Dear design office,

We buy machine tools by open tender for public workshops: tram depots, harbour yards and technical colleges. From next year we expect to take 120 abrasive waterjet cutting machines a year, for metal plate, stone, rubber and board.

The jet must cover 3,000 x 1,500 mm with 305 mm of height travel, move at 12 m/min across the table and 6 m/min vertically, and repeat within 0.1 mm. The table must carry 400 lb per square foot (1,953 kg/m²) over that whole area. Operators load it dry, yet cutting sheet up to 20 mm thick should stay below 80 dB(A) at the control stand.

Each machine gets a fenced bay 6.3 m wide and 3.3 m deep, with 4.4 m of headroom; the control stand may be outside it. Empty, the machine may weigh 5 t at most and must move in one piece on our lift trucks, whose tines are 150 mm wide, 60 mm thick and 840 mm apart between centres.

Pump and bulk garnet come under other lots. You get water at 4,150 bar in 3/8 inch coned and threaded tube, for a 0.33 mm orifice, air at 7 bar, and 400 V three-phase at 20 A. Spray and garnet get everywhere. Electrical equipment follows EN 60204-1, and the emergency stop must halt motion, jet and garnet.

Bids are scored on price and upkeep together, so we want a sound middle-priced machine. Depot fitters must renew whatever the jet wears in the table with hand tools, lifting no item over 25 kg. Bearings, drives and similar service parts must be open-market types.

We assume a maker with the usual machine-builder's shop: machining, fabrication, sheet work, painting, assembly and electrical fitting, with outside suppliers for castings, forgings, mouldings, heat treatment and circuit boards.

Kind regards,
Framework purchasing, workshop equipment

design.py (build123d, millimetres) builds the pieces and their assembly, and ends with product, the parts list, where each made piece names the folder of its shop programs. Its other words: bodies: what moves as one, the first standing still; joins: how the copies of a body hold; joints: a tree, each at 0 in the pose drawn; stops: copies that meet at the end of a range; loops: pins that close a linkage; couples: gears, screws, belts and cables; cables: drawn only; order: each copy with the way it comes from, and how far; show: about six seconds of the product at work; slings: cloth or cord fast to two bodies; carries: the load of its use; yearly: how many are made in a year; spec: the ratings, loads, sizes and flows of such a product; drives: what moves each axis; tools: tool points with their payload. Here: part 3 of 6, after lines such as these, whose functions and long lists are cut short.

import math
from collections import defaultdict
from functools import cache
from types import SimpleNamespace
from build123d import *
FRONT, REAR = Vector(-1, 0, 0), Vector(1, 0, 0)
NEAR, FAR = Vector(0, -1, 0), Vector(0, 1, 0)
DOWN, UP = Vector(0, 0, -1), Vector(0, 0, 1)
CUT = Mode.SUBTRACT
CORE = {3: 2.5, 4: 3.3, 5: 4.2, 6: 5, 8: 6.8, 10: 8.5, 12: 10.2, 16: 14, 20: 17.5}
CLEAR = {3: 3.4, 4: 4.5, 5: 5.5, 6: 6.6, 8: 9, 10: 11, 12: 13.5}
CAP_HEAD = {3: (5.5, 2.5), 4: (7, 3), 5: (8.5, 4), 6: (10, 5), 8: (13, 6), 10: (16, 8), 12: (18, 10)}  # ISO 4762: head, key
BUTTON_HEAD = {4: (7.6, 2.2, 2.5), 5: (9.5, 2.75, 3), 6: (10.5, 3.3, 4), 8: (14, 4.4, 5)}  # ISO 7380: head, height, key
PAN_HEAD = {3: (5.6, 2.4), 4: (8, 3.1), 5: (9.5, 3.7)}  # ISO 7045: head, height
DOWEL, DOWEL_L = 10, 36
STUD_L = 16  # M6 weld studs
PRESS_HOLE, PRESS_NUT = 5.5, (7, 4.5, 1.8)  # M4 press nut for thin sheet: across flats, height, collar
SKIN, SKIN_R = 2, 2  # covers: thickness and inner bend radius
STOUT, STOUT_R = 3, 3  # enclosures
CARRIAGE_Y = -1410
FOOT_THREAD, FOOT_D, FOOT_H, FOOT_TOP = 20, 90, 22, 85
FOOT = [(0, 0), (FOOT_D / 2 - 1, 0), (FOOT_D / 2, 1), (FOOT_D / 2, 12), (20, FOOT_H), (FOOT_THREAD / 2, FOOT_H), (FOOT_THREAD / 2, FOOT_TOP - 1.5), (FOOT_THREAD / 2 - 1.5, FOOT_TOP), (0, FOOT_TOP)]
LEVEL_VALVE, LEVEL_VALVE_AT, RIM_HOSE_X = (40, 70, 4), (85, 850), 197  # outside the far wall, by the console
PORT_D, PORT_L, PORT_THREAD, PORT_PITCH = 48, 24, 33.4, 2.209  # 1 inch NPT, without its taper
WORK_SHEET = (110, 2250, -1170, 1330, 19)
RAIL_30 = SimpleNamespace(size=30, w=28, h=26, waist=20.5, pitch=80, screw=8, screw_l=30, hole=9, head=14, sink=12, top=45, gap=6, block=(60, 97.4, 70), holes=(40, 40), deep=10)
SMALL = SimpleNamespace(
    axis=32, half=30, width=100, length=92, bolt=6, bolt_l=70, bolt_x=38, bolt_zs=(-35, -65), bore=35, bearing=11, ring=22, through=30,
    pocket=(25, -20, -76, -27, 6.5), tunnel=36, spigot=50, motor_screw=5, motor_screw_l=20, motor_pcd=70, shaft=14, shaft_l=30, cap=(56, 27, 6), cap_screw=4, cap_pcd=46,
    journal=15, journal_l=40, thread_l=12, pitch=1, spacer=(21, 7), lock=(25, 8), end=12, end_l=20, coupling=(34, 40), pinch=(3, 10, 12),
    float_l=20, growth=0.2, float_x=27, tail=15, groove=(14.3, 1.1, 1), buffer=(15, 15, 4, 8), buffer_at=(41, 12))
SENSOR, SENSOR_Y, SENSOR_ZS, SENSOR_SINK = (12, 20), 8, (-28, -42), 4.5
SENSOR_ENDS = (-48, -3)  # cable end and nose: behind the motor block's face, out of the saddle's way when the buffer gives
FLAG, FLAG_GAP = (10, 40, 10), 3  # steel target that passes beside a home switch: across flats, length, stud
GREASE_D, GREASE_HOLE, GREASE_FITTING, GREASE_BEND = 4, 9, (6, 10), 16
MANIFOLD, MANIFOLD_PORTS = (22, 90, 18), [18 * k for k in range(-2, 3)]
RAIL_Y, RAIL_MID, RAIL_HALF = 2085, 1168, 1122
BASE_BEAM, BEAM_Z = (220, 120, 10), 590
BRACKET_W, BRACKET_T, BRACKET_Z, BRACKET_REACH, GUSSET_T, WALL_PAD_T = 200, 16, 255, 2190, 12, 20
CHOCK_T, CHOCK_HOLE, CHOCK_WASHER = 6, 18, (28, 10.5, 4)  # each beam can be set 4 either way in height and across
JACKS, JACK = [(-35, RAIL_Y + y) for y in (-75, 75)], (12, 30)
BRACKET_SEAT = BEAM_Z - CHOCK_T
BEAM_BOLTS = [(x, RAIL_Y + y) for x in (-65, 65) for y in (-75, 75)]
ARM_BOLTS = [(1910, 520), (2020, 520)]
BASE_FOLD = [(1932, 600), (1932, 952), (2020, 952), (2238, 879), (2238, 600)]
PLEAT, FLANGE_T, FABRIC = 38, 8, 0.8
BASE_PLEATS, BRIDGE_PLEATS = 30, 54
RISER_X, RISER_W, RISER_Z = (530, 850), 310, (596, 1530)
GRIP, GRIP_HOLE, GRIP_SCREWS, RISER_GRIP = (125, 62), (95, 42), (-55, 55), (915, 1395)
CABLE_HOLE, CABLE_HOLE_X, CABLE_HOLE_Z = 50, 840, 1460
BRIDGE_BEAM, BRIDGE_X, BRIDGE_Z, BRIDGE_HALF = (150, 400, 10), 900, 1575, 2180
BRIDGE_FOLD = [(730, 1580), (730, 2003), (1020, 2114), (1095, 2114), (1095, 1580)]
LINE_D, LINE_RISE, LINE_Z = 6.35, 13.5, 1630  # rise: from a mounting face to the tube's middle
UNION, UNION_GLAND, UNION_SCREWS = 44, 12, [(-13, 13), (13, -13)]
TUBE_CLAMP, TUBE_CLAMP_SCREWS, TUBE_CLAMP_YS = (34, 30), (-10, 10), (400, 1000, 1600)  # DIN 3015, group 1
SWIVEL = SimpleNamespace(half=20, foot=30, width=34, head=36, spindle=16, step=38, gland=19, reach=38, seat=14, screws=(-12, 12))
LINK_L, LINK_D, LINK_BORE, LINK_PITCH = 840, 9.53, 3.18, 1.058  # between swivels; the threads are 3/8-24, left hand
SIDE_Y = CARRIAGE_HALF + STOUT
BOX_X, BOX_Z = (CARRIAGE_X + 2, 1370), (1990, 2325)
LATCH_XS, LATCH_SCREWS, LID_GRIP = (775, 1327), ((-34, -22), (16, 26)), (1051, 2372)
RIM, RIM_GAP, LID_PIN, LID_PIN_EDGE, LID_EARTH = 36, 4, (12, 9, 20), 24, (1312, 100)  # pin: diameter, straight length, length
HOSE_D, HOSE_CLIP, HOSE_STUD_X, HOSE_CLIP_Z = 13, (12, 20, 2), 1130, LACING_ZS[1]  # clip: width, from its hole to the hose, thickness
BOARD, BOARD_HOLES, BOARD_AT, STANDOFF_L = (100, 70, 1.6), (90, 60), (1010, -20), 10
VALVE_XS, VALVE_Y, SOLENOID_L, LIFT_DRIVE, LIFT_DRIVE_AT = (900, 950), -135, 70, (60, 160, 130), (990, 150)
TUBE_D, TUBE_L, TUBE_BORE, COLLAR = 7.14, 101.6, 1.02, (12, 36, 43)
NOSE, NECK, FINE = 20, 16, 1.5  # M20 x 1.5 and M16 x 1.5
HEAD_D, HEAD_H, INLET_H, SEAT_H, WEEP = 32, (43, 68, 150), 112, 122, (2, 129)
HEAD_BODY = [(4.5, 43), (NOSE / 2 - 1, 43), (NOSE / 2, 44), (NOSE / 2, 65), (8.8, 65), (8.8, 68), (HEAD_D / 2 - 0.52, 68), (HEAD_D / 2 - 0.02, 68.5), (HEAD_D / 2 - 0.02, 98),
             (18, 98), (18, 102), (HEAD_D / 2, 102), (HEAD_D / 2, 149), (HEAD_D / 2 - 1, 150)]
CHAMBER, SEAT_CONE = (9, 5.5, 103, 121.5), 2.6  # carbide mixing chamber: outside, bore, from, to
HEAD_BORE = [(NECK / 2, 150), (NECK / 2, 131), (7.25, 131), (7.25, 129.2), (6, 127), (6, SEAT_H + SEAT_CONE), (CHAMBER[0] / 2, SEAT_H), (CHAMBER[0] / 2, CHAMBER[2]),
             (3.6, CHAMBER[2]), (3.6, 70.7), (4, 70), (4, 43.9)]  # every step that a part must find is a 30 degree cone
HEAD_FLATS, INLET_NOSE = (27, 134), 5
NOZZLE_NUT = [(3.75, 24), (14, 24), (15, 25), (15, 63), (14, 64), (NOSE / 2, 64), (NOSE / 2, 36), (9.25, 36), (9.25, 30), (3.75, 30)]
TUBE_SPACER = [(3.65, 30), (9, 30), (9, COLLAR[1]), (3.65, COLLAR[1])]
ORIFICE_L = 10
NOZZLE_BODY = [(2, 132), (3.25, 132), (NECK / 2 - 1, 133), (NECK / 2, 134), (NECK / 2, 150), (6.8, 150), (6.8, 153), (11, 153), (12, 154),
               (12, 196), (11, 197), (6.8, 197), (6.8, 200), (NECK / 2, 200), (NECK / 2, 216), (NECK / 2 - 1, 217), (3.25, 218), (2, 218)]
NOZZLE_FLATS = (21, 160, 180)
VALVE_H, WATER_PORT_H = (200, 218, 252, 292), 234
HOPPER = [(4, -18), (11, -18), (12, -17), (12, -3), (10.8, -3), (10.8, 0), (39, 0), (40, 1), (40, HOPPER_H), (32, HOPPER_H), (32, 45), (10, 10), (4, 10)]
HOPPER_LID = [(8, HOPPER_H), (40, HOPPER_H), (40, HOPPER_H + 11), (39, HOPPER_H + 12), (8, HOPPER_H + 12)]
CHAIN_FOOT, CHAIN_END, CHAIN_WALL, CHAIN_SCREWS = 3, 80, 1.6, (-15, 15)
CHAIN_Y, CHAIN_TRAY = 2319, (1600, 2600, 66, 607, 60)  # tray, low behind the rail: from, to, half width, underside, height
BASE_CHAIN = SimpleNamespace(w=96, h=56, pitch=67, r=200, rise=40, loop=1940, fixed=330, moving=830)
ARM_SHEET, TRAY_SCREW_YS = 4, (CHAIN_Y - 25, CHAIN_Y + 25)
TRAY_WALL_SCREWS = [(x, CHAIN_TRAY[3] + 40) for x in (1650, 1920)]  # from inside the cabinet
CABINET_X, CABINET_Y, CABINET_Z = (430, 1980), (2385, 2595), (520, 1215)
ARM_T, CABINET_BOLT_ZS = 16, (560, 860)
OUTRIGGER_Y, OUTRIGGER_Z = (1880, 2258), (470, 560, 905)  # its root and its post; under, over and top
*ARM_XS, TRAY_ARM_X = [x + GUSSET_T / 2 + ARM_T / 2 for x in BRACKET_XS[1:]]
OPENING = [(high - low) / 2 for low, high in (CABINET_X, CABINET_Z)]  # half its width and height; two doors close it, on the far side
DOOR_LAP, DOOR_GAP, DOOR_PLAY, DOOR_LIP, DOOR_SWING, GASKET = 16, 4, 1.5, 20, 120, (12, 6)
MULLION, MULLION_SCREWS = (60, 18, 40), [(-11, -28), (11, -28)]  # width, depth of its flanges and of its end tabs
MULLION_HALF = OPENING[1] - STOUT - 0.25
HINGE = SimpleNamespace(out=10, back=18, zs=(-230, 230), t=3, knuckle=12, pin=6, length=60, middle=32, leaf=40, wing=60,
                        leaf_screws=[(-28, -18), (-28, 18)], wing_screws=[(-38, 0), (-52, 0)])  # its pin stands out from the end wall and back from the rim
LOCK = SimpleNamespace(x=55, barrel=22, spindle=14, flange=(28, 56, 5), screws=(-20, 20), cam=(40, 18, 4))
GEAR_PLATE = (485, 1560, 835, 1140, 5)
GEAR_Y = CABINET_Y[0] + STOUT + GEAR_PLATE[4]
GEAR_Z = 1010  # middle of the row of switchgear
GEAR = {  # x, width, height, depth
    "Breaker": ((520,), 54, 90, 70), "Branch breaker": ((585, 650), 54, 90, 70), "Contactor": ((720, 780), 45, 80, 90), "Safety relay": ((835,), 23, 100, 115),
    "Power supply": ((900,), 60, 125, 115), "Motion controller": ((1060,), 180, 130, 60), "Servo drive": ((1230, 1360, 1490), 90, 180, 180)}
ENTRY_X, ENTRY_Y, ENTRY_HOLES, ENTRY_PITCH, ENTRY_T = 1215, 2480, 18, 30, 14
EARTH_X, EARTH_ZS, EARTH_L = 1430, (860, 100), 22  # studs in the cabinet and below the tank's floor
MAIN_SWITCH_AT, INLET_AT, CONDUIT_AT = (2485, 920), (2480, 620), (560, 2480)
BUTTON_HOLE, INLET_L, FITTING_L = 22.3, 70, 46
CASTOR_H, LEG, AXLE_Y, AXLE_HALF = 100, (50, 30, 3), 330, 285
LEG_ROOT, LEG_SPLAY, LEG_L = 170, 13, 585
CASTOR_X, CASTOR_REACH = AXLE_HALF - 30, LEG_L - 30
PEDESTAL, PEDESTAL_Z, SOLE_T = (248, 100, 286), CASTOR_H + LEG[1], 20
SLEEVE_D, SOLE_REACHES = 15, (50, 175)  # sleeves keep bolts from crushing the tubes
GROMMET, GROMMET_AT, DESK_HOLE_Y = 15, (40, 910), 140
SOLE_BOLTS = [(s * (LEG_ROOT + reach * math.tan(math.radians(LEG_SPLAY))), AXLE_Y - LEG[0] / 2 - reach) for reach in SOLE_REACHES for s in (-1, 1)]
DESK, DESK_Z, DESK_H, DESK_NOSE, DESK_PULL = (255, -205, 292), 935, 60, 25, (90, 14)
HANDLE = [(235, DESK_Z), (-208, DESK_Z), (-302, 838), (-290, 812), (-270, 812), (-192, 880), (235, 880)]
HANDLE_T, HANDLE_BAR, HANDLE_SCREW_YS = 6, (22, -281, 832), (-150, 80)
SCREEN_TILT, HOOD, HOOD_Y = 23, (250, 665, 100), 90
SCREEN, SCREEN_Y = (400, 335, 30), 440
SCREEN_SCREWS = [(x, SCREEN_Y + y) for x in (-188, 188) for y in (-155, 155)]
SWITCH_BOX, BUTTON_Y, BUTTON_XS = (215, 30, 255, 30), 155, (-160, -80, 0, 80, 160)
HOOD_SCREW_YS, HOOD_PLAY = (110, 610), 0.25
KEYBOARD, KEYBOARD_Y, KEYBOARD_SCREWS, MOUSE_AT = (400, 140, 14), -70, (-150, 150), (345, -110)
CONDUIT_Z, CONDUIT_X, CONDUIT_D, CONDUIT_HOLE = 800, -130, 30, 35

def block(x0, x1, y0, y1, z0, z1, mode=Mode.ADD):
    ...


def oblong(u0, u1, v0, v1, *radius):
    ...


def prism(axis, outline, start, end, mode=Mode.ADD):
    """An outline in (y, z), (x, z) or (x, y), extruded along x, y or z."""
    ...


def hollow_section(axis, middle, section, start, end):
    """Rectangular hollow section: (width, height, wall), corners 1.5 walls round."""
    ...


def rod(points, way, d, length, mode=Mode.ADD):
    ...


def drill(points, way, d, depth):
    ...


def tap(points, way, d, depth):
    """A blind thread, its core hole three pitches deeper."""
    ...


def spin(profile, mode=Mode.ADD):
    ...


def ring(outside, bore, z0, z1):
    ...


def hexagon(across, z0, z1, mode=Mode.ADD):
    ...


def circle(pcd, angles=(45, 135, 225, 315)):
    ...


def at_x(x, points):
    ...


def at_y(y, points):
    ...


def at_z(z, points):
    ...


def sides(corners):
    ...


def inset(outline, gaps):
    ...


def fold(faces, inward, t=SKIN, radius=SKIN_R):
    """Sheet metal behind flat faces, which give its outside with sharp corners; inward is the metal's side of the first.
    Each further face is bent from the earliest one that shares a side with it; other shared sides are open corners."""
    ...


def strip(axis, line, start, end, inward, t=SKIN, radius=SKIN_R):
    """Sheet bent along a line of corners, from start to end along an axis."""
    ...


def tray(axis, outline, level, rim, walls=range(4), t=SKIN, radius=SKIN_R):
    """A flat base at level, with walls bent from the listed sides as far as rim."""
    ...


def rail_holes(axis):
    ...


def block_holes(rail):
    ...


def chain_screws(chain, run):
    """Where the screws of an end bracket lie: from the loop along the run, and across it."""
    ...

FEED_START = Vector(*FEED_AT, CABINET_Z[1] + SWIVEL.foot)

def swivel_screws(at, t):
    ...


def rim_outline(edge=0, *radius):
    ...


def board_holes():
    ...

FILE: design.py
@cache
def make_head_body():
    """From the top: thread of the nozzle body, coned orifice seat, mixing chamber, and the mixing tube's bore, ground in line with the seat and relieved below.
    Its collar sets the tip's height on the clamp; a second spanner on its flats takes the torque of the nozzle body."""
    across, z = HEAD_FLATS
    with BuildPart() as body:
        spin(HEAD_BODY + HEAD_BORE)
        for s in (-1, 1):
            block(-HEAD_D, HEAD_D, s * across / 2, s * HEAD_D, z, HEAD_H[2], CUT)
        drill([(-HEAD_D / 2, 0, INLET_H)], REAR, 8, 9.5)
        drill([(-HEAD_D / 2, 0, INLET_H)], REAR, CORE[8], HEAD_D / 2)
        drill([(HEAD_D / 2, 0, WEEP[1])], FRONT, WEEP[0], 10)  # a leak at the orifice weeps out here, not into the thread
    return body.part


@cache
def make_nozzle_nut():  # knurled, hand-tight
    with BuildPart() as nut:
        spin(NOZZLE_NUT)
    return nut.part


@cache
def make_tube_spacer():
    with BuildPart() as spacer:
        spin(TUBE_SPACER)
    return spacer.part


# ---------------------------------------------------------------- cabinet

def ears(height):
    return (-height / 2 - 8, height / 2 + 8)


def outrigger(top):
    """Reaches from a rail bracket under the rail, and rises outside it."""
    (root, y0), y1, (low, high, _) = OUTRIGGER_Y, CABINET_Y[0], OUTRIGGER_Z
    prism("x", [(root, low, 10), (y1, low, 40), (y1, top), (y0, top), (y0, high, 20), (root, high, 10)], -ARM_T / 2, ARM_T / 2)
    drill(at_x(-ARM_T / 2, ARM_BOLTS), REAR, CLEAR[10], ARM_T)


@cache
def make_cabinet_arm():
    with BuildPart() as arm:
        outrigger(OUTRIGGER_Z[2])
        tap([(0, CABINET_Y[0], z) for z in CABINET_BOLT_ZS], NEAR, 8, 16)
    return arm.part


@cache
def make_tray_arm():
    with BuildPart() as arm:
        outrigger(CHAIN_TRAY[3])
        tap([(0, y, CHAIN_TRAY[3]) for y in TRAY_SCREW_YS], DOWN, 5, 12)
    return arm.part


@cache
def make_chain_tray():
    x0, x1, half, z, h = CHAIN_TRAY
    with BuildPart() as trough:
        strip("x", [(CHAIN_Y - half, z + h), (CHAIN_Y - half, z), (CHAIN_Y + half, z), (CHAIN_Y + half, z + h)], x0, x1, FAR)
        drill([(TRAY_ARM_X, y, z) for y in TRAY_SCREW_YS], UP, CLEAR[5], SKIN)
        drill([(BASE_CHAIN.loop + x, CHAIN_Y + y, z) for x, y in chain_screws(BASE_CHAIN, BASE_CHAIN.fixed)], UP, CLEAR[5], SKIN)
        drill(at_y(CHAIN_Y + half, TRAY_WALL_SCREWS), NEAR, PRESS_HOLE, SKIN)
    return trough.part


def entry_xs():
    return [ENTRY_X + (k - (ENTRY_HOLES - 1) / 2) * ENTRY_PITCH for k in range(ENTRY_HOLES)]


def entry_screws():
    return [(x, ENTRY_Y) for x in (entry_xs()[0] - 32, entry_xs()[-1] + 32)]


OPENING_FRAME = Pos(sum(CABINET_X) / 2, CABINET_Y[1], sum(CABINET_Z) / 2)
DOOR_FRAMES = {"rear": OPENING_FRAME, "front": OPENING_FRAME * Rot(0, 180, 0)}  # the doors are alike, and drawn with the hinges at +x
HINGE_PINS = [Vector(OPENING[0] + HINGE.out, -HINGE.back, z) for z in HINGE.zs]


def leaf_screws(x):
    return [Vector(x, pin.Y + y, pin.Z + z) for pin in HINGE_PINS for y, z in HINGE.leaf_screws]


def wing_screws(y):
    return [Vector(pin.X + x, y, pin.Z + z) for pin in HINGE_PINS for x, z in HINGE.wing_screws]


def cabinet_nuts():
    """Press nuts inside the cabinet, by the way that they look."""
    floor = entry_screws() + [(CONDUIT_AT[0] + x, CONDUIT_AT[1]) for x in ears(FITTING_L)]
    rear, front = ([(frame * Pos(p)).position for p in leaf_screws(OPENING[0] - STOUT)] for frame in DOOR_FRAMES.values())
    inlet = [(CABINET_X[1] - STOUT, INLET_AT[0], INLET_AT[1] + z) for z in ears(INLET_L)]
    return (UP, at_z(CABINET_Z[0] + STOUT, floor)), (REAR, front), (FRONT, rear + inlet)


@cache
def make_cabinet():  # its four corner seams are welded shut
    (x0, x1), (y0, y1), (z0, z1) = CABINET_X, CABINET_Y, CABINET_Z
    with BuildPart() as box:
        tray("y", oblong(x0, x1, z0, z1), y0, y1, t=STOUT, radius=STOUT_R)
        drill([(x, y0, z) for x in ARM_XS for z in CABINET_BOLT_ZS], FAR, CLEAR[8], STOUT)
        drill([(EARTH_X, y0, EARTH_ZS[0])], FAR, CLEAR[6], STOUT)
        drill(at_y(y0, TRAY_WALL_SCREWS), FAR, CLEAR[4], STOUT)
        for way in (DOWN, UP):
            drill([(OPENING_FRAME * Pos(p)).position for p in at_z(way.Z * OPENING[1], MULLION_SCREWS)], -way, CLEAR[4], STOUT)
        prism("z", oblong(entry_xs()[0] - 15, entry_xs()[-1] + 15, ENTRY_Y - 14, ENTRY_Y + 14, 5), z0, z0 + STOUT, CUT)
        drill(at_x(x0, [MAIN_SWITCH_AT]), REAR, BUTTON_HOLE, STOUT)
        drill([(*CONDUIT_AT, z0)], UP, CONDUIT_HOLE, STOUT)
        drill(swivel_screws(FEED_START, STOUT), UP, CLEAR[6], STOUT)
        for way, points in cabinet_nuts():
            drill(points, -way, PRESS_HOLE, STOUT)
    return box.part


@cache
def make_gear_plate():
    x0, x1, z0, z1, t = GEAR_PLATE
    with BuildPart() as plate:
        prism("y", oblong(x0, x1, z0, z1, 5), GEAR_Y - t, GEAR_Y)
        drill([(x, GEAR_Y, CABINET_BOLT_ZS[1]) for x in ARM_XS], NEAR, CLEAR[8], t)
        drill([(EARTH_X, GEAR_Y, EARTH_ZS[0])], NEAR, CLEAR[6], t)
        drill([(x, GEAR_Y, GEAR_Z + z) for xs, _, h, _ in GEAR.values() for x in xs for z in ears(h)], NEAR, 4, t)
    return plate.part


@cache
def make_door_mullion():  # both doors seal on it and lock behind it; it unscrews to let the gear plate in
    (w, flange, tab), h = MULLION, MULLION_HALF
    face = at_y(0, oblong(-w / 2, w / 2, -h, h))
    flanges = [at_x(x, oblong(-flange, 0, -h, h)) for x in (-w / 2, w / 2)]
    half = [(w / 2, 0), (w / 2, -flange), (w / 2 - 8, -tab)]
    tabs = [at_z(z, half + [(-x, y) for x, y in half[::-1]]) for z in (-h, h)]
    with BuildPart() as mullion:
        fold([face, *flanges, *tabs], NEAR, STOUT, STOUT_R)
        for way in (DOWN, UP):
            drill(at_z(way.Z * h, MULLION_SCREWS), -way, PRESS_HOLE, STOUT)
    return mullion.part


@cache
def make_cabinet_door():
    """Three flanges lap the cabinet; the free edge is bent outward as a pull. Closed against spray: the cabinet's 3 square metres shed its 170 W at 10 K."""
    (x, z), y = (half + DOOR_PLAY + SKIN for half in OPENING), DOOR_GAP + SKIN
    outline = oblong(2 * SKIN, x, -z, z)
    edges = [at_y(y, [a, b]) + at_y(rim, [b, a]) for (a, b), rim in zip(sides(outline), [-DOOR_LAP] * 3 + [y + DOOR_LIP])]
    with BuildPart() as door:
        fold([at_y(y, outline), *edges], NEAR)
        drill(wing_screws(y), NEAR, PRESS_HOLE, SKIN)
        drill([(LOCK.x, y, 0)], NEAR, LOCK.barrel + 0.5, SKIN)
        drill([(LOCK.x, y, dz) for dz in LOCK.screws], NEAR, CLEAR[4], SKIN)
    return door.part


# ---------------------------------------------------------------- console

@cache
def make_console_axle():
    with BuildPart() as axle:
        hollow_section("x", (AXLE_Y, CASTOR_H + LEG[1] / 2), LEG, -AXLE_HALF, AXLE_HALF)
        drill(at_z(CASTOR_H, [(-CASTOR_X, AXLE_Y), (CASTOR_X, AXLE_Y)]), UP, SLEEVE_D, LEG[1])
    return axle.part


@cache
def make_console_leg():
    """Mitred against the axle; the other leg is the same, turned over."""
    w, h, _ = LEG
    slope = math.tan(math.radians(LEG_SPLAY))
    with BuildPart() as leg:
        hollow_section("x", (0, 0), LEG, -w, LEG_L)
        prism("z", [(-2 * w, -w), (-w * slope, -w), (w * slope, w), (-2 * w, w)], -h, h, CUT)
        drill([(x, 0, -h / 2) for x in (CASTOR_REACH, *[reach / math.cos(math.radians(LEG_SPLAY)) for reach in SOLE_REACHES])], UP, SLEEVE_D, h)
    return leg.part

@cache
def make_crush_sleeve():
    with BuildPart() as sleeve:
        spin(ring(SLEEVE_D, CLEAR[10], 0, LEG[1]))
    return sleeve.part


@cache
def make_pedestal():
    half, y0, y1 = PEDESTAL
    with BuildPart() as pedestal:
        strip("z", [(-half, y1), (-half, y0), (half, y0), (half, y1)], PEDESTAL_Z, DESK_Z - SKIN, REAR)
        drill(at_y(y0, [GROMMET_AT]), FAR, GROMMET, SKIN)
    return pedestal.part


@cache
def make_pedestal_back():
    half, _, y = PEDESTAL
    with BuildPart() as back:
        block(SKIN - half, half - SKIN, y - SKIN, y, PEDESTAL_Z, DESK_Z - SKIN)
        drill([(CONDUIT_X, y, CONDUIT_Z)], NEAR, CONDUIT_HOLE, SKIN)
        drill([(CONDUIT_X + x, y, CONDUIT_Z) for x in ears(FITTING_L)], NEAR, PRESS_HOLE, SKIN)
    return back.part


@cache
def make_pedestal_sole():  # thick, to keep the console's weight low
    half, y0, y1 = PEDESTAL
    with BuildPart() as sole:
        prism("z", oblong(SKIN - half, half - SKIN, y0 + SKIN, y1 - SKIN, 3), PEDESTAL_Z, PEDESTAL_Z + SOLE_T)
        drill(at_z(PEDESTAL_Z, SOLE_BOLTS), UP, 10, SOLE_T)
    return sole.part


@cache
def make_desk():
    half, y0, y1 = DESK
    top, low, nose = DESK_Z, DESK_Z - DESK_H, y0 - DESK_NOSE
    faces = [at_z(top, oblong(-half, half, y0, y1)), [(-half, y0, top), (half, y0, top), (half, nose, low), (-half, nose, low)], at_y(y1, oblong(-half, half, low, top))]
    with BuildPart() as desk:
        fold(faces + [at_x(x, [(y0, top), (y1, top), (y1, low), (nose, low)]) for x in (-half, half)], DOWN)
        drill([(x, y, top - DESK_H / 2) for x in (-half, half - SKIN) for y in HANDLE_SCREW_YS], REAR, CLEAR[5], SKIN)
        drill([(x, KEYBOARD_Y, top) for x in KEYBOARD_SCREWS], DOWN, CLEAR[4], SKIN)
        drill([(0, KEYBOARD_Y, top)], DOWN, 15, SKIN)
        drill([(0, DESK_HOLE_Y, top)], DOWN, CABLE_HOLE, SKIN)
        with BuildSketch(Plane((0, (y0 + nose) / 2, (top + low) / 2), x_dir=REAR, z_dir=(0, -DESK_H, DESK_NOSE))):
            SlotOverall(*DESK_PULL)
        extrude(amount=-SKIN, mode=CUT)
    return desk.part


@cache
def make_handle_arm():
    with BuildPart() as arm:
        prism("x", [(*corner, 6) for corner in HANDLE], -HANDLE_T / 2, HANDLE_T / 2)
        drill([(-HANDLE_T / 2, y, DESK_Z - DESK_H / 2) for y in HANDLE_SCREW_YS], REAR, 5, HANDLE_T)
    return arm.part


@cache
def make_handle_bar():
    d, y, z = HANDLE_BAR
    with BuildPart() as bar:
        rod([(-DESK[0], y, z)], REAR, d, 2 * DESK[0])
        drill([(-DESK[0], y, z)], REAR, d - 2 * SKIN, 2 * DESK[0])
    return bar.part


@cache
def make_mouse_tray():
    x0, (x, y) = DESK[0] + HANDLE_T, MOUSE_AT
    with BuildPart() as shelf:
        prism("z", [(x0, y - 85), (x + 65, y - 85, 20), (x + 65, y + 85, 20), (x0, y + 85)], DESK_Z - 6 - STOUT, DESK_Z - 6)
    return shelf.part


@cache
def make_hood():
    """Its front lies on z = 0; the sides are cut to stand on the desk."""
    half, height, depth = HOOD
    rise = depth * math.tan(math.radians(SCREEN_TILT))
    w, h, _ = SCREEN
    with BuildPart() as hood:
        fold([at_z(0, oblong(-half, half, 0, height)), at_y(height, oblong(-half, half, -depth, 0)), *[at_x(x, [(0, 0), (height, 0), (height, -depth), (rise, -depth)]) for x in (-half, half)]], DOWN)
        block(-half, half, -1, 1.6, -SKIN - SKIN_R, 0, CUT)
        prism("z", oblong(22 - w / 2, w / 2 - 22, SCREEN_Y + 22 - h / 2, SCREEN_Y + h / 2 - 22, 5), -SKIN, 0, CUT)
        prism("z", oblong(-195, 195, BUTTON_Y - 50, BUTTON_Y + 50, 5), -SKIN, 0, CUT)
        drill(at_z(0, SCREEN_SCREWS), DOWN, CLEAR[4], SKIN)
        drill([(x, y, 14 - depth) for x in (-half, half - SKIN) for y in HOOD_SCREW_YS], REAR, CLEAR[4], SKIN)
    return hood.part


@cache
def make_hood_back():
    half, height, depth = HOOD
    x = half - SKIN - HOOD_PLAY
    with BuildPart() as back:
        strip("y", [(-x, 28 - depth), (-x, -depth), (x, -depth), (x, 28 - depth)], 58, height - SKIN - 1, REAR)
        drill([(s, y, 14 - depth) for s in (-x, x - SKIN) for y in HOOD_SCREW_YS], REAR, PRESS_HOLE, SKIN)
    return back.part


@cache
def make_switch_box():
    half, y0, y1, h = SWITCH_BOX
    with BuildPart() as box:
        tray("z", oblong(-half, half, y0, y1), h, 0)
        drill([(x, BUTTON_Y, h) for x in BUTTON_XS], DOWN, BUTTON_HOLE, SKIN)
    return box.part


@cache
def make_valve_board():  # switches the two solenoid valves and feeds the Z home switch
    w, h, t = BOARD
    with BuildPart() as board:
        block(-w / 2, w / 2, -h / 2, h / 2, 0, t)
        drill(at_z(0, board_holes()), UP, 3.2, t)
    return board.part


# ---------------------------------------------------------------- bought parts

def shank(d, length):
    spin([(0, 0), (d / 2, 0), (d / 2, 0.1 * d - length), (0.4 * d, -length), (0, -length)])


@cache
def make_cap_screw(d, length):
    head, key = CAP_HEAD[d]
    with BuildPart() as screw:
        shank(d, length)
        spin([(0, 0), (head / 2, 0), (head / 2, 0.9 * d), (head / 2 - 0.1 * d, d), (0, d)])
        hexagon(key, 0.45 * d, d, CUT)
    return screw.part


@cache
def make_button_screw(d, length):
    head, h, key = BUTTON_HEAD[d]
    with BuildPart() as screw:
        shank(d, length)
        spin([(0, 0), (head / 2, 0), (head / 2, 0.15 * h), (0.45 * head, 0.4 * h), (0.22 * head + 0.3, h), (0, h)])
        hexagon(key, 0.4 * h, h, CUT)
    return screw.part


@cache
def make_pan_screw(d, length):
    head, h = PAN_HEAD[d]
    with BuildPart() as screw:
        shank(d, length)
        spin([(0, 0), (head / 2, 0), (head / 2, 0.45 * h), (0.3 * head, h), (0, h)])
        for w, l in ((0.1 * d, 0.45 * d), (0.45 * d, 0.1 * d)):
            block(-w, w, -l, l, 0.4 * h, h, CUT)
    return screw.part


@cache
def make_set_screw(d, length):
    with BuildPart() as screw:
        shank(d, length)
        hexagon(d / 2, -0.5 * d, 0, CUT)
    return screw.part


@cache
def make_weld_stud():
    with BuildPart() as stud:
        rod([(0, 0, 0)], UP, 6, STUD_L)
    return stud.part


@cache
def make_chock_washer():
    with BuildPart() as washer:
        spin(ring(*CHOCK_WASHER[:2], 0, CHOCK_WASHER[2]))
    return washer.part


@cache
def make_resin_chock():  # poured between bracket and beam once the beam stands true on its jack screws
    half = BASE_BEAM[0] / 2 - 1.5 * BASE_BEAM[2]
    with BuildPart() as chock:
        block(-BRACKET_W / 2, BRACKET_W / 2, RAIL_Y - half, RAIL_Y + half, BRACKET_SEAT, BEAM_Z)
        drill(at_z(BRACKET_SEAT, BEAM_BOLTS + JACKS), UP, CHOCK_HOLE, CHOCK_T)
    return chock.part


@cache
def make_nut(d, across, h):
    with BuildPart() as nut:
        hexagon(across, 0, h)
        drill([(0, 0, 0)], UP, d, h)
    return nut.part


@cache
def make_press_nut():
    across, h, collar = PRESS_NUT
    with BuildPart() as nut:
        hexagon(across, 0, h)
        rod([(0, 0, 0)], DOWN, PRESS_HOLE, collar)
        drill([(0, 0, -collar)], UP, 4, h + collar)
    return nut.part


@cache
def make_dowel():
    r = DOWEL / 2
    with BuildPart() as dowel:
        spin([(0, 0), (r - 1, 0), (r, 1), (r, DOWEL_L - 1), (r - 1, DOWEL_L), (0, DOWEL_L)])
    return dowel.part


@cache
def make_levelling_foot():
    with BuildPart() as foot:
        spin(FOOT)
        hexagon(30, FOOT_H, FOOT_H + 10)
    return foot.part


@cache
def make_port_plug():
    with BuildPart() as plug:
        rod([(0, 0, 0)], DOWN, PORT_THREAD, 16)
        rod([(0, 0, 0)], UP, 39, 4)
        hexagon(22, 4, 16)
    return plug.part


def hose_tail(thread, depth, across, barb, length, bore):
    with BuildPart() as tail:
        spin([(bore / 2, -depth), (thread / 2, -depth), (thread / 2, 0), (barb / 2, 0), (barb / 2, length - 2), (barb / 2 - 0.5, length), (bore / 2, length)])
        hexagon(across, 0, length / 5)
        drill([(0, 0, 0)], UP, bore, length)
    return tail.part


@cache
def make_overflow_tail():
    return hose_tail(PORT_THREAD, 16, 36, 27, 50, 23)


@cache
def make_bell_nipple():
    return hose_tail(PORT_THREAD, 16, 36, 9, 40, 6)


@cache
def make_feed_nipple():
    return hose_tail(12, 12, 14, 9, 28, 7)


@cache
def make_hopper_vent():
    with BuildPart() as vent:
        spin([(0, -12), (6, -12), (6, 5), (4, 20), (0, 20)])
        hexagon(14, 0, 5)
    return vent.part


@cache
def make_level_valve():
    """Its ports look along -x."""
    w, h, t = LEVEL_VALVE
    with BuildPart() as valve:
        block(-w / 2, w / 2, -h / 2 - 18, h / 2 + 18, 0, t)
        block(-w / 2, w / 2, -h / 2, h / 2, t, w + t)
        rod([(w / 2, 0, w / 2 + t)], REAR, 8, 40)  # lever
        rod([(w / 2 + 40, 0, w / 2 + t)], REAR, 20, 20)
        drill([(0, y, 0) for y in ears(h)], UP, CLEAR[6], t)
    return valve.part


@cache
def make_grease_manifold():
    """Five nipples on its face, each drilled through to a fitting that looks along x."""
    (w, length, h), (d, reach) = MANIFOLD, GREASE_FITTING
    with BuildPart() as manifold:
        block(-w / 2, w / 2, -length / 2 - 15, length / 2 + 15, 0, 2)
        block(-w / 2, w / 2, -length / 2, length / 2, 2, h)
        rod([(0, y, h) for y in MANIFOLD_PORTS], UP, 6.5, 12)
        rod([(w / 2, y, h / 2) for y in MANIFOLD_PORTS], REAR, d, reach)
        drill([(0, y, 0) for y in ears(length)], UP, CLEAR[4], 2)
    return manifold.part


@cache
def make_grease_nipple():
    with BuildPart() as nipple:
        spin([(0, -12), (3, -12), (3, 4), (2.5, 4), (2.5, 7), (3.25, 9), (2.2, 12), (0, 12)])
        hexagon(10, 0, 4)
    return nipple.part


@cache
def make_work_sheet():
    x0, x1, y0, y1, t = WORK_SHEET
    with BuildPart() as sheet:
        block(x0, x1, y0, y1, 0, t)
    return sheet.part


def rail_section(r, play):
    w, n, h = r.w / 2 + play, r.waist / 2 + play, r.h
    half = [(w, -play), (w, 0.45 * h), (n, 0.58 * h), (n, 0.68 * h), (w, 0.8 * h), (w, h + play)]
    return half + [(-x, y) for x, y in half[::-1]]


def make_rail(axis):
    r = axis.rail
    with BuildPart() as rail:
        prism("z", rail_section(r, 0), -axis.rail_l / 2, axis.rail_l / 2)
        drill([(0, r.h, z) for z in rail_holes(axis)], NEAR, r.hole, r.h)
        drill([(0, r.h, z) for z in rail_holes(axis)], NEAR, r.head, r.sink)
    return rail.part


def make_guide_block(r):
    w, length, steel = r.block
    with BuildPart() as guide:
        block(-w / 2, w / 2, r.gap, r.top, -steel / 2, steel / 2)
        block(1 - w / 2, w / 2 - 1, r.gap, r.top - 2, -length / 2, length / 2)  # end caps with their wipers
        if r is RAIL_30:
            rod([(0, (r.h + r.top) / 2 - 1, length / 2)], UP, *GREASE_FITTING)
        prism("z", rail_section(r, 0.15), -length, length, CUT)
        drill(at_y(r.top, block_holes(r)), NEAR, r.screw, r.deep)
    return guide.part


def make_ball_screw(axis):
    s, r, top = axis.support, axis.d / 2, axis.thread
    j, e, low, (groove, width, _) = s.journal / 2, s.end / 2, -s.journal_l - s.end_l, s.groove
    shoulder, clip = min(r - 1, s.ring / 2), top + s.bearing
    with BuildPart() as screw:
        spin([(0, low), (e - 0.5, low), (e, low + 0.5), (e, -s.journal_l), (j, -s.journal_l), (j, 0), (shoulder, 0), (r, 2), (r, top - 2), (shoulder, top), (j, top),
              (j, clip), (groove / 2, clip), (groove / 2, clip + width), (j, clip + width), (j, top + s.tail), (0, top + s.tail)])
    return screw.part


def make_ball_nut(axis):
    d, length, flange, flat, t = axis.nut
    with BuildPart() as nut:
        rod([(0, 0, 0)], DOWN, flange, t)
        block(-flange, flange, -flat / 2, flat / 2, -t, 0, Mode.INTERSECT)
        spin([(0, 0), (d / 2 - 0.01, 0), (d / 2 - 0.01, length - 1), (d / 2 - 1, length), (0, length)])
        drill([(0, 0, -t)], UP, axis.d, t + length)
        rod([(axis.nut_pcd / 2, 0, -t)], DOWN, *GREASE_FITTING)
        drill(at_z(0, circle(axis.nut_pcd, axis.nut_angles)), DOWN, CLEAR[axis.nut_screw], t)
    return nut.part


def make_inner_ring(s, rows):
    with BuildPart() as inner:
        spin(ring(s.ring, s.journal, 0, rows * s.bearing))
    return inner.part


def make_outer_ring(s, rows):
    """With the balls and seals, which lie a little below its faces."""
    a, b, c, w = s.ring / 2 + 0.2, s.through / 2 - 1, s.bore / 2, rows * s.bearing
    with BuildPart() as outer:
        spin([(a, 0.3), (b, 0.3), (b, 0), (c, 0), (c, w), (b, w), (b, w - 0.3), (a, w - 0.3)])
    return outer.part


def make_lock_nut(s):
    d, t = s.lock
    with BuildPart() as nut:
        spin(ring(d, s.journal, 0, t))
        with PolarLocations(d / 2, 4):
            Box(4, 4, 3 * t, mode=CUT)
    return nut.part


def make_circlip(s):
    d, _, t = s.groove
    with BuildPart() as clip:
        spin(ring(s.journal + 5, d, 0, t))
        block(0, s.journal, -1, 1, 0, t, CUT)
    return clip.part


def pinch_screws(s):
    """Where the heads of a coupling's two clamping screws bear."""
    d, _, x = s.pinch
    return [(x, d, z) for z in (-1.5 * d, 1.5 * d - s.coupling[1])]


def make_coupling(s):
    """Two clamping hubs joined by a disc pack; the screw's end goes in at z = 0."""
    (d, length), pinch = s.coupling, s.pinch[0]
    with BuildPart() as coupling:
        rod([(0, 0, 0)], DOWN, d, length)
        spin(ring(d + 2, d - 8, -length / 2 - 3, -length / 2 + 3), CUT)
        drill([(0, 0, 0)], DOWN, s.end, length / 2 - 2)
        drill([(0, 0, -length)], UP, s.shaft, length / 2 + 2)
        drill(pinch_screws(s), FAR, CAP_HEAD[pinch][0] + 0.5, d)
        drill(pinch_screws(s), NEAR, CLEAR[pinch], pinch)
        drill(pinch_screws(s), NEAR, pinch, d)
        for z0, z1 in ((3 - length / 2, 0), (-length, -3 - length / 2)):
            block(0, d, -0.5, 0.5, z0, z1, CUT)
    return coupling.part


def make_servo(axis):
    """Flange on z = 0; the power and encoder sockets stand on its side."""
    s, length = axis.support, axis.motor_l
    h, cut = s.half, 0.62 * s.half
    with BuildPart() as servo:
        prism("z", oblong(-h, h, -h, h, 4), -10, 0)
        rod([(0, 0, 0)], UP, s.spigot - 0.03, 3)
        prism("z", [(x * a, y * b) for x, y, pair in ((1, 1, 1), (-1, 1, -1), (-1, -1, 1), (1, -1, -1)) for a, b in ((h, h - cut), (h - cut, h))[::pair]], -length, -10)
        for z in servo_sockets(axis):
            block(-1.5 * h, -h, -12, 12, z - 12, z + 12)
        drill(at_z(0, circle(s.motor_pcd)), DOWN, CLEAR[s.motor_screw], 10)
        drill([(0, 0, 3)], DOWN, s.shaft + 0.1, 63)
    return servo.part


def servo_sockets(axis):
    return (55 - axis.motor_l, 20 - axis.motor_l)


def make_servo_shaft(s):
    r = s.shaft / 2
    with BuildPart() as shaft:
        spin([(0, -59.9), (r, -59.9), (r, s.shaft_l - 0.5), (r - 0.5, s.shaft_l), (0, s.shaft_l)])
    return shaft.part


def make_buffer(s):
    d, h, stud, length = s.buffer
    with BuildPart() as buffer:
        spin([(0, -length), (stud / 2, -length), (stud / 2, 0), (d / 2, 0), (d / 2, h - 2), (d / 2 - 2, h), (0, h)])
    return buffer.part


@cache
def make_lift_stop():  # solid, so that an overrun ends with the tip still clear of the slats
    _, h, stud, length = SMALL.buffer
    with BuildPart() as stop:
        hexagon(8, 0, h)
        rod([(0, 0, 0)], DOWN, stud, length)
    return stop.part


@cache
def make_home_switch():
    t, w = SENSOR
    with BuildPart() as switch:
        block(-t, 0, SENSOR_Y - w / 2, SENSOR_Y + w / 2, *SENSOR_ENDS)
        drill([(0, SENSOR_Y, z) for z in SENSOR_ZS], FRONT, CLEAR[4], t)
        drill([(-t, SENSOR_Y, z) for z in SENSOR_ZS], REAR, CAP_HEAD[4][0] + 0.5, SENSOR_SINK)
    return switch.part


@cache
def make_home_flag():
    across, length, stud = FLAG
    with BuildPart() as flag:
        hexagon(across, -length, 0)
        rod([(0, 0, 0)], UP, 6, stud)
    return flag.part


def make_bellows(axis, outline, length, pleats):
    """Pleats of coated fabric, open below, with a flat lip at each end that is glued to its frame."""
    put = {"x": at_x, "y": at_y}[axis]
    half = (length - 2 * FLANGE_T - 2 * FABRIC) / pleats / 2
    wall = min(FABRIC * math.hypot(half, PLEAT) / half, 4)

    def band(at, depth, width):
        outer, inner = (inset(outline, [gap] * (len(outline) - 1) + [0]) for gap in (depth, depth + width))
        return Face(Wire.make_polygon(put(at, outer + inner[::-1])))

    with BuildPart() as bellows:
        loft([band(FLANGE_T + FABRIC + k * half, (PLEAT - wall) * (k % 2), wall) for k in range(2 * pleats + 1)], ruled=True, clean=False)
        for start in (FLANGE_T, length - FLANGE_T - FABRIC):
            extrude(band(start, 0, 12), amount=FABRIC, dir=REAR if axis == "x" else FAR, clean=False)
    return bellows.part


def base_bellows_length(end):
    return RISER_X[0] - RAIL_MID + RAIL_HALF if end < 0 else RAIL_MID + RAIL_HALF - RISER_X[1]


@cache
def make_base_bellows(end):
    return make_bellows("x", BASE_FOLD, base_bellows_length(end), BASE_PLEATS)


def make_bridge_bellows(side):
    return make_bellows("y", BRIDGE_FOLD, BRIDGE_HALF - SIDE_Y - side * CARRIAGE_Y, BRIDGE_PLEATS)


def make_chain(c):
    """An energy chain about the middle of its loop: the fixed run lies at -z and the moving run at +z, both toward -x.
    From a moving bracket that stands higher than the loop, the run falls to it in a wide arc."""
    h, half, run = c.h / 2, c.w / 2, c.moving - CHAIN_END
    fall = 2 * math.atan(c.rise / run)
    loop, span = (math.pi - fall) * c.r, (c.r + run / math.sin(fall)) * fall if fall else run
    first, last = CHAIN_END - c.fixed, loop + span
    count = round((last - first) / c.pitch)
    pitch = (last - first) / count

    def turn(s):
        return max(s, 0) / c.r if s < loop else math.pi - fall * max(last - s, 0) / span

    def link(s):
        """The place at s along the chain, from the foot of its loop."""
        angle, wide = turn(s), fall and s < last
        if s < loop:
            x, z = min(s, 0) + c.r * math.sin(angle), -c.r * math.cos(angle)
        else:
            x, z = (span / fall * math.sin(angle), -span / fall * (1 + math.cos(angle))) if wide else (last - s, 0)
            x, z = x - run, z + c.r + c.rise
        return Location((x, 0, z), (0, -math.degrees(angle), 0))

    def at(s, depth=0):
        p = (link(s) * Pos(0, 0, depth)).position
        return p.X, p.Z

    pins = [first + k * pitch for k in range(count + 1)]
    with BuildSketch(Plane.XZ) as plates:
        with BuildLine():
            for depth in (-h, h):
                Polyline(at(first - h), at(first - h, depth), at(0, depth))
                ThreePointArc(*[at(s, depth) for s in (0, loop / 2, loop)])
                if fall:
                    ThreePointArc(*[at(s, depth) for s in (loop, loop + span / 2, last)])
                Polyline(at(last if fall else loop, depth), at(last + h, depth), at(last + h))
        make_face()
        with Locations(*[at(s) for s in pins]):
            Circle(0.35 * h, mode=CUT)
        with Locations(*[Location(at(s, depth), 45 + math.degrees(turn(s))) for s in pins[1:-1] for depth in (-h, h)]):
            Rectangle(0.5 * h, 0.5 * h, mode=CUT)  # gaps between the links
    with BuildPart() as chain:
        for y in (-half, half - CHAIN_WALL):
            extrude(plates.sketch.moved(Pos(0, y, 0)), amount=CHAIN_WALL, dir=FAR)
        with Locations(*[link(s + pitch / 2) * Pos(0, 0, z) for s in pins[:-1] for z in (h - 3, 3 - h)]):  # cross bars
            Box(0.35 * pitch, c.w - CHAIN_WALL, CHAIN_WALL)
    return chain.part


def make_chain_bracket(c):
    """About the pins that the first link snaps onto, its foot at -z."""
    h, half = c.h / 2, c.w / 2 - CHAIN_WALL - 0.05
    with BuildPart() as bracket:
        block(-CHAIN_END, h / 2, -half, half, -h - CHAIN_FOOT, h)
        rod([(0, -half - 0.8, 0)], FAR, 0.7 * h - 0.1, 2 * half + 1.6)
        block(-CHAIN_END, h, 4 - half, half - 4, 6 - h, h, CUT)
        drill(at_z(-h - CHAIN_FOOT, chain_screws(c, CHAIN_END)), UP, 5, 9)
    return bracket.part


@cache
def make_grip():
    (w, h), (pw, ph) = GRIP, GRIP_HOLE
    with BuildPart() as grip:
        prism("z", oblong(-w / 2, w / 2, -h / 2, h / 2, 6), 0, 7)
        prism("z", oblong(-pw / 2, pw / 2, -ph / 2, ph / 2, 4), -22, 0)
        prism("z", oblong(3 - pw / 2, pw / 2 - 3, 3 - ph / 2, ph / 2 - 3, 2), -19, 7, CUT)
        drill([(x, 0, 0) for x in GRIP_SCREWS], UP, 4, 6)
    return grip.part


@cache
def make_latch():
    with BuildPart() as latch:
        prism("z", oblong(-19, 19, -42, 32, 10), 0, 3)
        prism("z", oblong(-15, 15, -12, 9, 4), 3, 20)
        for x in (-15, 9):
            prism("x", [(-40, 3), (28, 3), (28, 12), (9, 20), (-12, 20), (-40, 9)], x, x + 6)
        drill([(0, y, 0) for half in LATCH_SCREWS for y in half], UP, CLEAR[4], 3)
    return latch.part


@cache
def make_lid_pin():
    d, straight, length = LID_PIN
    with BuildPart() as pin:
        spin([(0, -12), (3, -12), (3, 0), (d / 2, 0), (d / 2, straight), (1.5, length), (0, length)])
    return pin.part


@cache
def make_lid_gasket():
    """Drawn at its free thickness; the latches squeeze it by a third."""
    (w, t), z = GASKET, BOX_Z[1] - RIM_GAP / 2
    with BuildPart() as gasket:
        prism("z", rim_outline(2), z, z + t)
        prism("z", rim_outline(2 + w), z, z + t, CUT)
    return gasket.part


@cache
def make_hose_clip():
    w, reach, t = HOSE_CLIP
    with BuildPart() as clip:
        block(-w / 2, w / 2, -w / 2, reach - 2, 0, t)
        rod([(-w / 2, reach, HOSE_D / 2 + t + 0.5)], REAR, HOSE_D + 2 * t, w)
        drill([(-w / 2, reach, HOSE_D / 2 + t + 0.5)], REAR, HOSE_D, w)
        drill([(0, 0, 0)], UP, CLEAR[6], t)
    return clip.part


def make_module(w, h, depth):
    """A unit of switchgear on its mounting plate, with a row of terminals at each end."""
    with BuildPart() as module:
        block(-w / 2, w / 2, -h / 2 - 15, h / 2 + 15, 0, 2)
        block(-w / 2, w / 2, -h / 2, h / 2, 2, depth - 12)
        block(-w / 2, w / 2, 16 - h / 2, h / 2 - 16, depth - 12, depth)
        with Locations(*[(0, y, depth - 12) for y in (8 - h / 2, h / 2 - 8)]), GridLocations(9, 1, min(int(w // 10), 6), 1):
            Cylinder(2.5, 8, mode=CUT)
        drill([(0, y, 0) for y in ears(h)], UP, CLEAR[4], 2)
    return module.part


@cache
def make_solenoid_valve():
    with BuildPart() as valve:
        block(-11, 11, -50, 50, 0, 2)
        block(-11, 11, -35, 35, 2, 37)
        rod([(0, 18, 37)], UP, 22, 32)  # coil
        rod([(0, y, 37) for y in (-24, -8)], UP, 12, 14)  # push-in fittings
        drill([(0, y, 0) for y in ears(SOLENOID_L)], UP, CLEAR[4], 2)
    return valve.part


@cache
def make_service_inlet():
    with BuildPart() as inlet:
        block(-30, 30, -50, 50, 0, 2)
        block(-30, 30, -35, 35, 2, 50)
        drill([(0, 16, 50)], DOWN, 26.44, 18)  # air: 3/4 inch BSPT, female
        drill([(0, -18, 50)], DOWN, 14, 18)  # garnet hose
        drill([(0, y, 0) for y in ears(INLET_L)], UP, CLEAR[4], 2)
    return inlet.part


@cache
def make_water_union():
    """Its ports look along x and y."""
    half = UNION / 2
    with BuildPart() as union:
        block(-half, half, -half, half, 0, 2 * LINE_RISE)
        for way in (REAR, FAR):
            rod([way * half + UP * LINE_RISE], way, 17, UNION_GLAND)  # gland nut for 1/4 inch coned tube
        drill(at_z(0, UNION_SCREWS), UP, 6, 12)
    return union.part


def swivel_gland(z):
    rod([(0, SWIVEL.seat, z)], FAR, SWIVEL.gland, SWIVEL.reach - SWIVEL.seat)
    drill([(0, SWIVEL.seat, z)], FAR, LINK_D, SWIVEL.reach - SWIVEL.seat)


@cache
def make_swivel_body():
    """The head turns in it about z; the port of each looks along y."""
    s = SWIVEL
    with BuildPart() as body:
        block(-s.half, s.half, -s.foot, s.half, -s.width / 2, s.width / 2)
        swivel_gland(0)
        drill([(0, 0, s.width / 2)], DOWN, s.spindle + 0.06, s.width - 6)
        drill([(x, -s.foot, 0) for x in s.screws], FAR, 6, 12)
    return body.part


@cache
def make_swivel_head():
    s = SWIVEL
    with BuildPart() as head:
        rod([(0, 0, 6.1 - s.width / 2)], UP, s.spindle, s.step)
        rod([(0, 0, s.width / 2 + 0.1)], UP, s.head, s.step - 0.1)
        swivel_gland(s.step)
    return head.part


@cache
def make_feed_link():
    with BuildPart() as link:
        spin(ring(LINK_D, LINK_BORE, SWIVEL.seat, LINK_L - SWIVEL.seat))
    return link.part


@cache
def make_tube_clamp():
    w, length = TUBE_CLAMP
    with BuildPart() as clamp:
        block(-w / 2, w / 2, -length / 2, length / 2, 0, 2 * LINE_RISE)
        drill([(0, -length / 2, LINE_RISE)], FAR, LINE_D, length)
        drill([(x, 0, 0) for x in TUBE_CLAMP_SCREWS], UP, CLEAR[6], 2 * LINE_RISE)
    return clamp.part


@cache
def make_door_gasket():
    """Lies in the door's corner all round. Drawn at its free thickness; the cabinet's rim and the mullion squeeze it by a third."""
    x, z = (half + DOOR_PLAY for half in OPENING)
    (w, t), y, outline = GASKET, DOOR_GAP, oblong(2 * SKIN + SKIN_R, x, -z, z)
    with BuildPart() as gasket:
        prism("y", outline, y - t, y)
        fillet(gasket.faces().sort_by(Axis.Y)[-1].edges(), SKIN_R)
        prism("y", inset(outline, w), y - t, y, CUT)
    return gasket.part


@cache
def make_hinge_leaf():
    """About its pin; it lies on the cabinet's end wall."""
    h = HINGE
    with BuildPart() as leaf:
        block(-h.out, h.t - h.out, -h.leaf, 0, -h.length / 2, h.length / 2)
        for way in (DOWN, UP):
            z0, z1 = way.Z * (h.middle / 2 + 0.1), way.Z * h.length / 2
            block(-h.out, 0, 1 - h.knuckle / 2, 0, z0, z1)
            rod([(0, 0, z0)], way, h.knuckle, abs(z1 - z0))
        rod([(0, 0, -h.length / 2)], UP, h.pin, h.length)
        drill(at_x(-h.out, h.leaf_screws), REAR, CLEAR[4], h.t)
    return leaf.part


@cache
def make_hinge_wing():
    """Reaches round the door's corner; its heel meets the leaf when the door is open."""
    h = HINGE
    face, side, z = h.back + DOOR_GAP + SKIN, 1 - h.knuckle / 2, h.middle / 2
    with BuildPart() as wing:
        prism("z", [(side, 0), (0, 0), (0, face + h.t, 4), (-h.wing, face + h.t), (-h.wing, face), (side, face)], -z, z)
        rod([(0, 0, -z)], UP, h.knuckle, h.middle)
        with Locations(Rot(0, 0, DOOR_SWING)):
            block(h.t - h.out, 0, -h.out, -h.pin / 2 - 1, -z, z)
        drill([(0, 0, -z)], UP, h.pin + 0.06, h.middle)
        drill(at_y(face, h.wing_screws), FAR, CLEAR[4], h.t)
    return wing.part


@cache
def make_door_lock():
    """Its flange lies inside the door, on z = 0."""
    (w, length, t), depth = LOCK.flange, DOOR_GAP + MULLION[1] - 0.1
    with BuildPart() as lock:
        prism("z", oblong(-w / 2, w / 2, -length / 2, length / 2, 6), -t, 0)
        rod([(0, 0, -depth)], UP, LOCK.barrel, depth + 6)
        drill([(0, 0, -depth)], UP, LOCK.spindle + 0.06, depth + 6)
        drill([(0, y, 0) for y in LOCK.screws], DOWN, 4, t)
    return lock.part


@cache
def make_door_lock_cam():
    (reach, w, t), depth = LOCK.cam, DOOR_GAP + MULLION[1]
    with BuildPart() as cam:
        prism("z", oblong(-w / 2, reach, -w / 2, w / 2, 6), -depth - t, -depth)
        chamfer(cam.faces().sort_by(Axis.Z)[-1].edges(), 1.5)  # rides up behind the mullion
        rod([(0, 0, -depth)], UP, LOCK.spindle - 4, depth)
        rod([(0, 0, -depth + 1)], UP, LOCK.spindle, depth + 4)
        block(-4, 4, -4, 4, -3, 5, CUT)  # for the square key
    return cam.part


@cache
def make_cable_entry():
    xs = [x - ENTRY_X for x in entry_xs()]
    with BuildPart() as entry:
        block(xs[0] - 42, xs[-1] + 42, -22, 22, 0, ENTRY_T)
        drill([(x, 0, 0) for x in xs], UP, 14, ENTRY_T)
        drill([(x - ENTRY_X, 0, 0) for x, _ in entry_screws()], UP, CLEAR[4], ENTRY_T)
    return entry.part


@cache
def make_earth_stud(depth):
    with BuildPart() as stud:
        rod([(0, 0, -depth)], UP, 6, EARTH_L + depth)
        hexagon(13, 0, 4)
        spin(ring(14, 6, 4, 8))  # washers and cable lugs
        hexagon(10, 8, 13)
    return stud.part


def grommet_rim(hole, t):
    r = hole / 2
    return [(r + 3, 2), (r + 3, 0), (r, 0), (r, -t), (r + 0.6, -t), (r - 0.5, -t - 3)]


@cache
def make_grommet(hole, t):
    with BuildPart() as grommet:
        spin([(hole / 2 - 2, 2), *grommet_rim(hole, t), (hole / 2 - 2, -t - 3)])
    return grommet.part


def make_sealed_entry(hole, t, leads):
    """A closed plate, its membrane pierced by each lead."""
    with BuildPart() as entry:
        spin([(0, 2), *grommet_rim(hole, t), (hole / 2 - 2, -t - 3), (hole / 2 - 2, -1), (0, -1)])
        for d, x, y in leads.values():
            drill([(x, y, 2)], DOWN, d, 3)
    return entry.part


@cache
def make_conduit_fitting():
    with BuildPart() as fitting:
        prism("z", oblong(-24, 24, -39, 39, 8), 0, 2)
        rod([(0, 0, 2)], UP, 44, 38)
        rod([(0, 0, 0)], DOWN, CONDUIT_HOLE - 0.4, 5)
        drill([(0, 0, -5)], UP, CONDUIT_D + 1, 45)
        drill([(0, y, 0) for y in ears(FITTING_L)], UP, CLEAR[4], 2)
    return fitting.part


def make_operator(kind):
    """The part of a 22 mm control that stands in front of the panel."""
    heads = {"button": [(11, 11), (11, 13), (0, 13)], "stop": [(9, 11), (9, 20), (20, 20), (20, 30), (14, 37), (0, 39)], "key": [(9, 11), (9, 18), (0, 18)], "main": [(30, 3), (30, 14), (0, 14)]}
    with BuildPart() as operator:
        spin([(0, -14), (11, -14), (11, 0), (14.75, 0), (14.75, 3), *([(14, 11)] if kind != "main" else []), *heads[kind]])
        if kind in ("key", "main"):
            block(-1.5 - 3 * (kind == "main"), 1.5 + 3 * (kind == "main"), -12, 12, 14, 40)
    return operator.part


def make_contact_block(w):
    with BuildPart() as contacts:
        rod([(0, 0, 0)], DOWN, 29, 13)
        block(-w / 2, w / 2, -20, 20, -45, -13)
        drill([(0, 0, 0)], DOWN, 22, 13)
    return contacts.part


@cache
def make_regulator():
    with BuildPart() as regulator:
        block(-20, 20, -25, 25, 0, 44)
        rod([(0, 25, 22)], FAR, 34, 42)  # knob
        rod([(0, -25, 22)], NEAR, 32, 70)  # filter bowl
        rod([(0, 0, 44)], UP, 42, 20)  # gauge
        rod([(0, 0, 0)], DOWN, 8.5, 6)  # outlet fitting
        drill([(0, y, 0) for y in CHAIN_SCREWS], UP, 4, 10)
    return regulator.part


@cache
def make_stopper_valve():
    """A small air cylinder whose spring presses a rubber stopper on the hopper's outlet; air lifts it 10."""
    top = HOPPER_LID[-1][1]
    with BuildPart() as stopper:
        spin([(0, HOPPER[-1][1]), (7, HOPPER[-1][1]), (7, 24), (3, 24), (3, top - 12), (8, top - 12), (8, top), (10, top), (10, top + 60), (5, top + 60), (5, top + 72), (0, top + 72)])
    return stopper.part


@cache
def make_jet_valve():
    """A needle held shut by disc springs, and lifted by air; drawn open."""
    low, seat_h, body, top = VALVE_H
    with BuildPart() as valve:
        spin([(NECK / 2, low), (20, low), (24, low + 6), (24, body - 8), (36, body), (50, body + 6), (50, top - 10), (46, top - 4), (8, top), (8, top + 14), (0, top + 14), (0, WATER_PORT_H + 2), (2, WATER_PORT_H + 2), (2, seat_h), (NECK / 2, seat_h)])
        rod([(0, 20, WATER_PORT_H)], FAR, 20, 18)  # gland nut for 1/4 inch coned tube
        drill([(0, 0, WATER_PORT_H)], FAR, 3, 38)
    return valve.part


@cache
def make_nozzle_body():
    """Seals metal to metal by a narrow land at each end: at 55 Nm they keep 600 MPa of contact against 415 of water."""
    across, z0, z1 = NOZZLE_FLATS
    with BuildPart() as body:
        spin(NOZZLE_BODY)
        for s in (-1, 1):
            block(-12, 12, s * across / 2, s * 13, z0, z1, CUT)
    return body.part


@cache
def make_orifice():
    """Its cone goes down; the other way up it stands proud and the nozzle body won't go home."""
    top, r = SEAT_H + ORIFICE_L, 5.98
    with BuildPart() as orifice:
        spin([(1.5, SEAT_H), (CHAMBER[0] / 2, SEAT_H), (r, SEAT_H + SEAT_CONE - 0.03), (r, top), (0.165, top), (0.165, top - 1), (1.5, top - 2)])
    return orifice.part


@cache
def make_mixing_chamber():
    """The garnet inlet's nose enters its side hole and keeps it from turning."""
    outside, bore, z0, z1 = CHAMBER
    with BuildPart() as chamber:
        spin(ring(outside - 0.06, bore, z0, z1))
        drill([(0, 0, INLET_H)], FRONT, INLET_NOSE + 0.1, outside)
    return chamber.part


@cache
def make_mixing_tube():
    r, (collar, z0, z1) = TUBE_D / 2, COLLAR
    with BuildPart() as tube:
        spin([(TUBE_BORE / 2, 0), (1.8, 0), (r, 7), (r, z0), (collar / 2, z0), (collar / 2, z1), (r, z1), (r, TUBE_L), (2, TUBE_L), (TUBE_BORE / 2, TUBE_L - 8)])
    return tube.part


@cache
def make_garnet_inlet():
    """An elbow with a hose nipple, screwed in along -z."""
    nose = (HEAD_D - CHAMBER[1]) / 2 - 0.25
    with BuildPart() as inlet:
        rod([(0, 0, -8)], UP, 8, 8)
        rod([(0, 0, -nose)], UP, INLET_NOSE, nose)
        rod([(0, 0, 0)], UP, 13, 16)
        rod([(0, 0, 9)], Vector(0, 1, 1).normalized(), 9, 62)
        drill([(0, 0, -nose)], UP, 3.5, nose + 10)
        drill([(0, 0, 9)], Vector(0, 1, 1).normalized(), 4, 62)
    return inlet.part


@cache
def make_standoff():
    with BuildPart() as standoff:
        hexagon(5.5, 0, STANDOFF_L)
        rod([(0, 0, 0)], DOWN, 3, 6)
        drill([(0, 0, STANDOFF_L)], DOWN, 3, 6)
    return standoff.part

@cache
def make_castor_fork():
    with BuildPart() as fork:
        rod([(0, 0, 0)], UP, 10, 40)
        rod([(0, 0, 0)], DOWN, 46, 20)
        for y in (-17, 14.5):
            prism("y", [(-20, -18), (22, -18), (40, -62), (36, -72), (22, -72), (-20, -30)], y, y + 2.5)
        rod([(30, -17, 37.5 - CASTOR_H)], FAR, 8, 34)
    return fork.part


@cache
def make_castor_wheel():
    with BuildPart() as wheel:
        rod([(30, -12.5, 37.5 - CASTOR_H)], FAR, 75, 25)
        fillet(wheel.edges().filter_by(GeomType.CIRCLE), 5)
        drill([(30, -12.5, 37.5 - CASTOR_H)], FAR, 8.1, 25)
    return wheel.part


@cache
def make_panel_computer():
    w, h, t = SCREEN
    with BuildPart() as computer:
        prism("z", oblong(-w / 2, w / 2, -h / 2, h / 2, 6), 0, t)
        block(25 - w / 2, w / 2 - 25, 25 - h / 2, h / 2 - 25, -50, 0)
        block(28 - w / 2, w / 2 - 28, 28 - h / 2, h / 2 - 28, t - 4, t, CUT)
        drill([(x, y - SCREEN_Y, 0) for x, y in SCREEN_SCREWS], UP, 4, 10)
    return computer.part


@cache
def make_screen_glass():
    w, h, t = SCREEN
    with BuildPart() as glass:
        block(29 - w / 2, w / 2 - 29, 29 - h / 2, h / 2 - 29, t - 4, t - 1)
    return glass.part


@cache
def make_keyboard():
    w, h, t = KEYBOARD
    with BuildPart() as keyboard:
        prism("z", oblong(-w / 2, w / 2, -h / 2, h / 2, 8), 0, t)
        with Locations((0, 0, t)), GridLocations(22, 22, 17, 5):
            Box(18, 18, 4)
        rod([(0, 0, 0)], DOWN, GROMMET - 1, 8)  # cable gland
        drill([(x, 0, 0) for x in KEYBOARD_SCREWS], UP, 4, 8)
    return keyboard.part


@cache
def make_mouse():
    with BuildPart() as mouse:
        prism("x", [(-55, 0), (55, 0), (55, 14, 8), (10, 44, 60), (-55, 24, 14)], -31, 31)
    return mouse.part


# ---------------------------------------------------------------- putting together

PLACES, BODIES, JOINS, ORDER = defaultdict(list), {"frame": []}, [], []
JOINTS, LOOPS, COUPLES, STOPS, DRIVES, SLINGS, GROMMETS = [], [], [], [], [], [], set()
HERE, ABOUT = Location(), Rot(0, 0, 180)


def numbers(vector):
    return [round(c, 4) + 0.0 for c in vector]
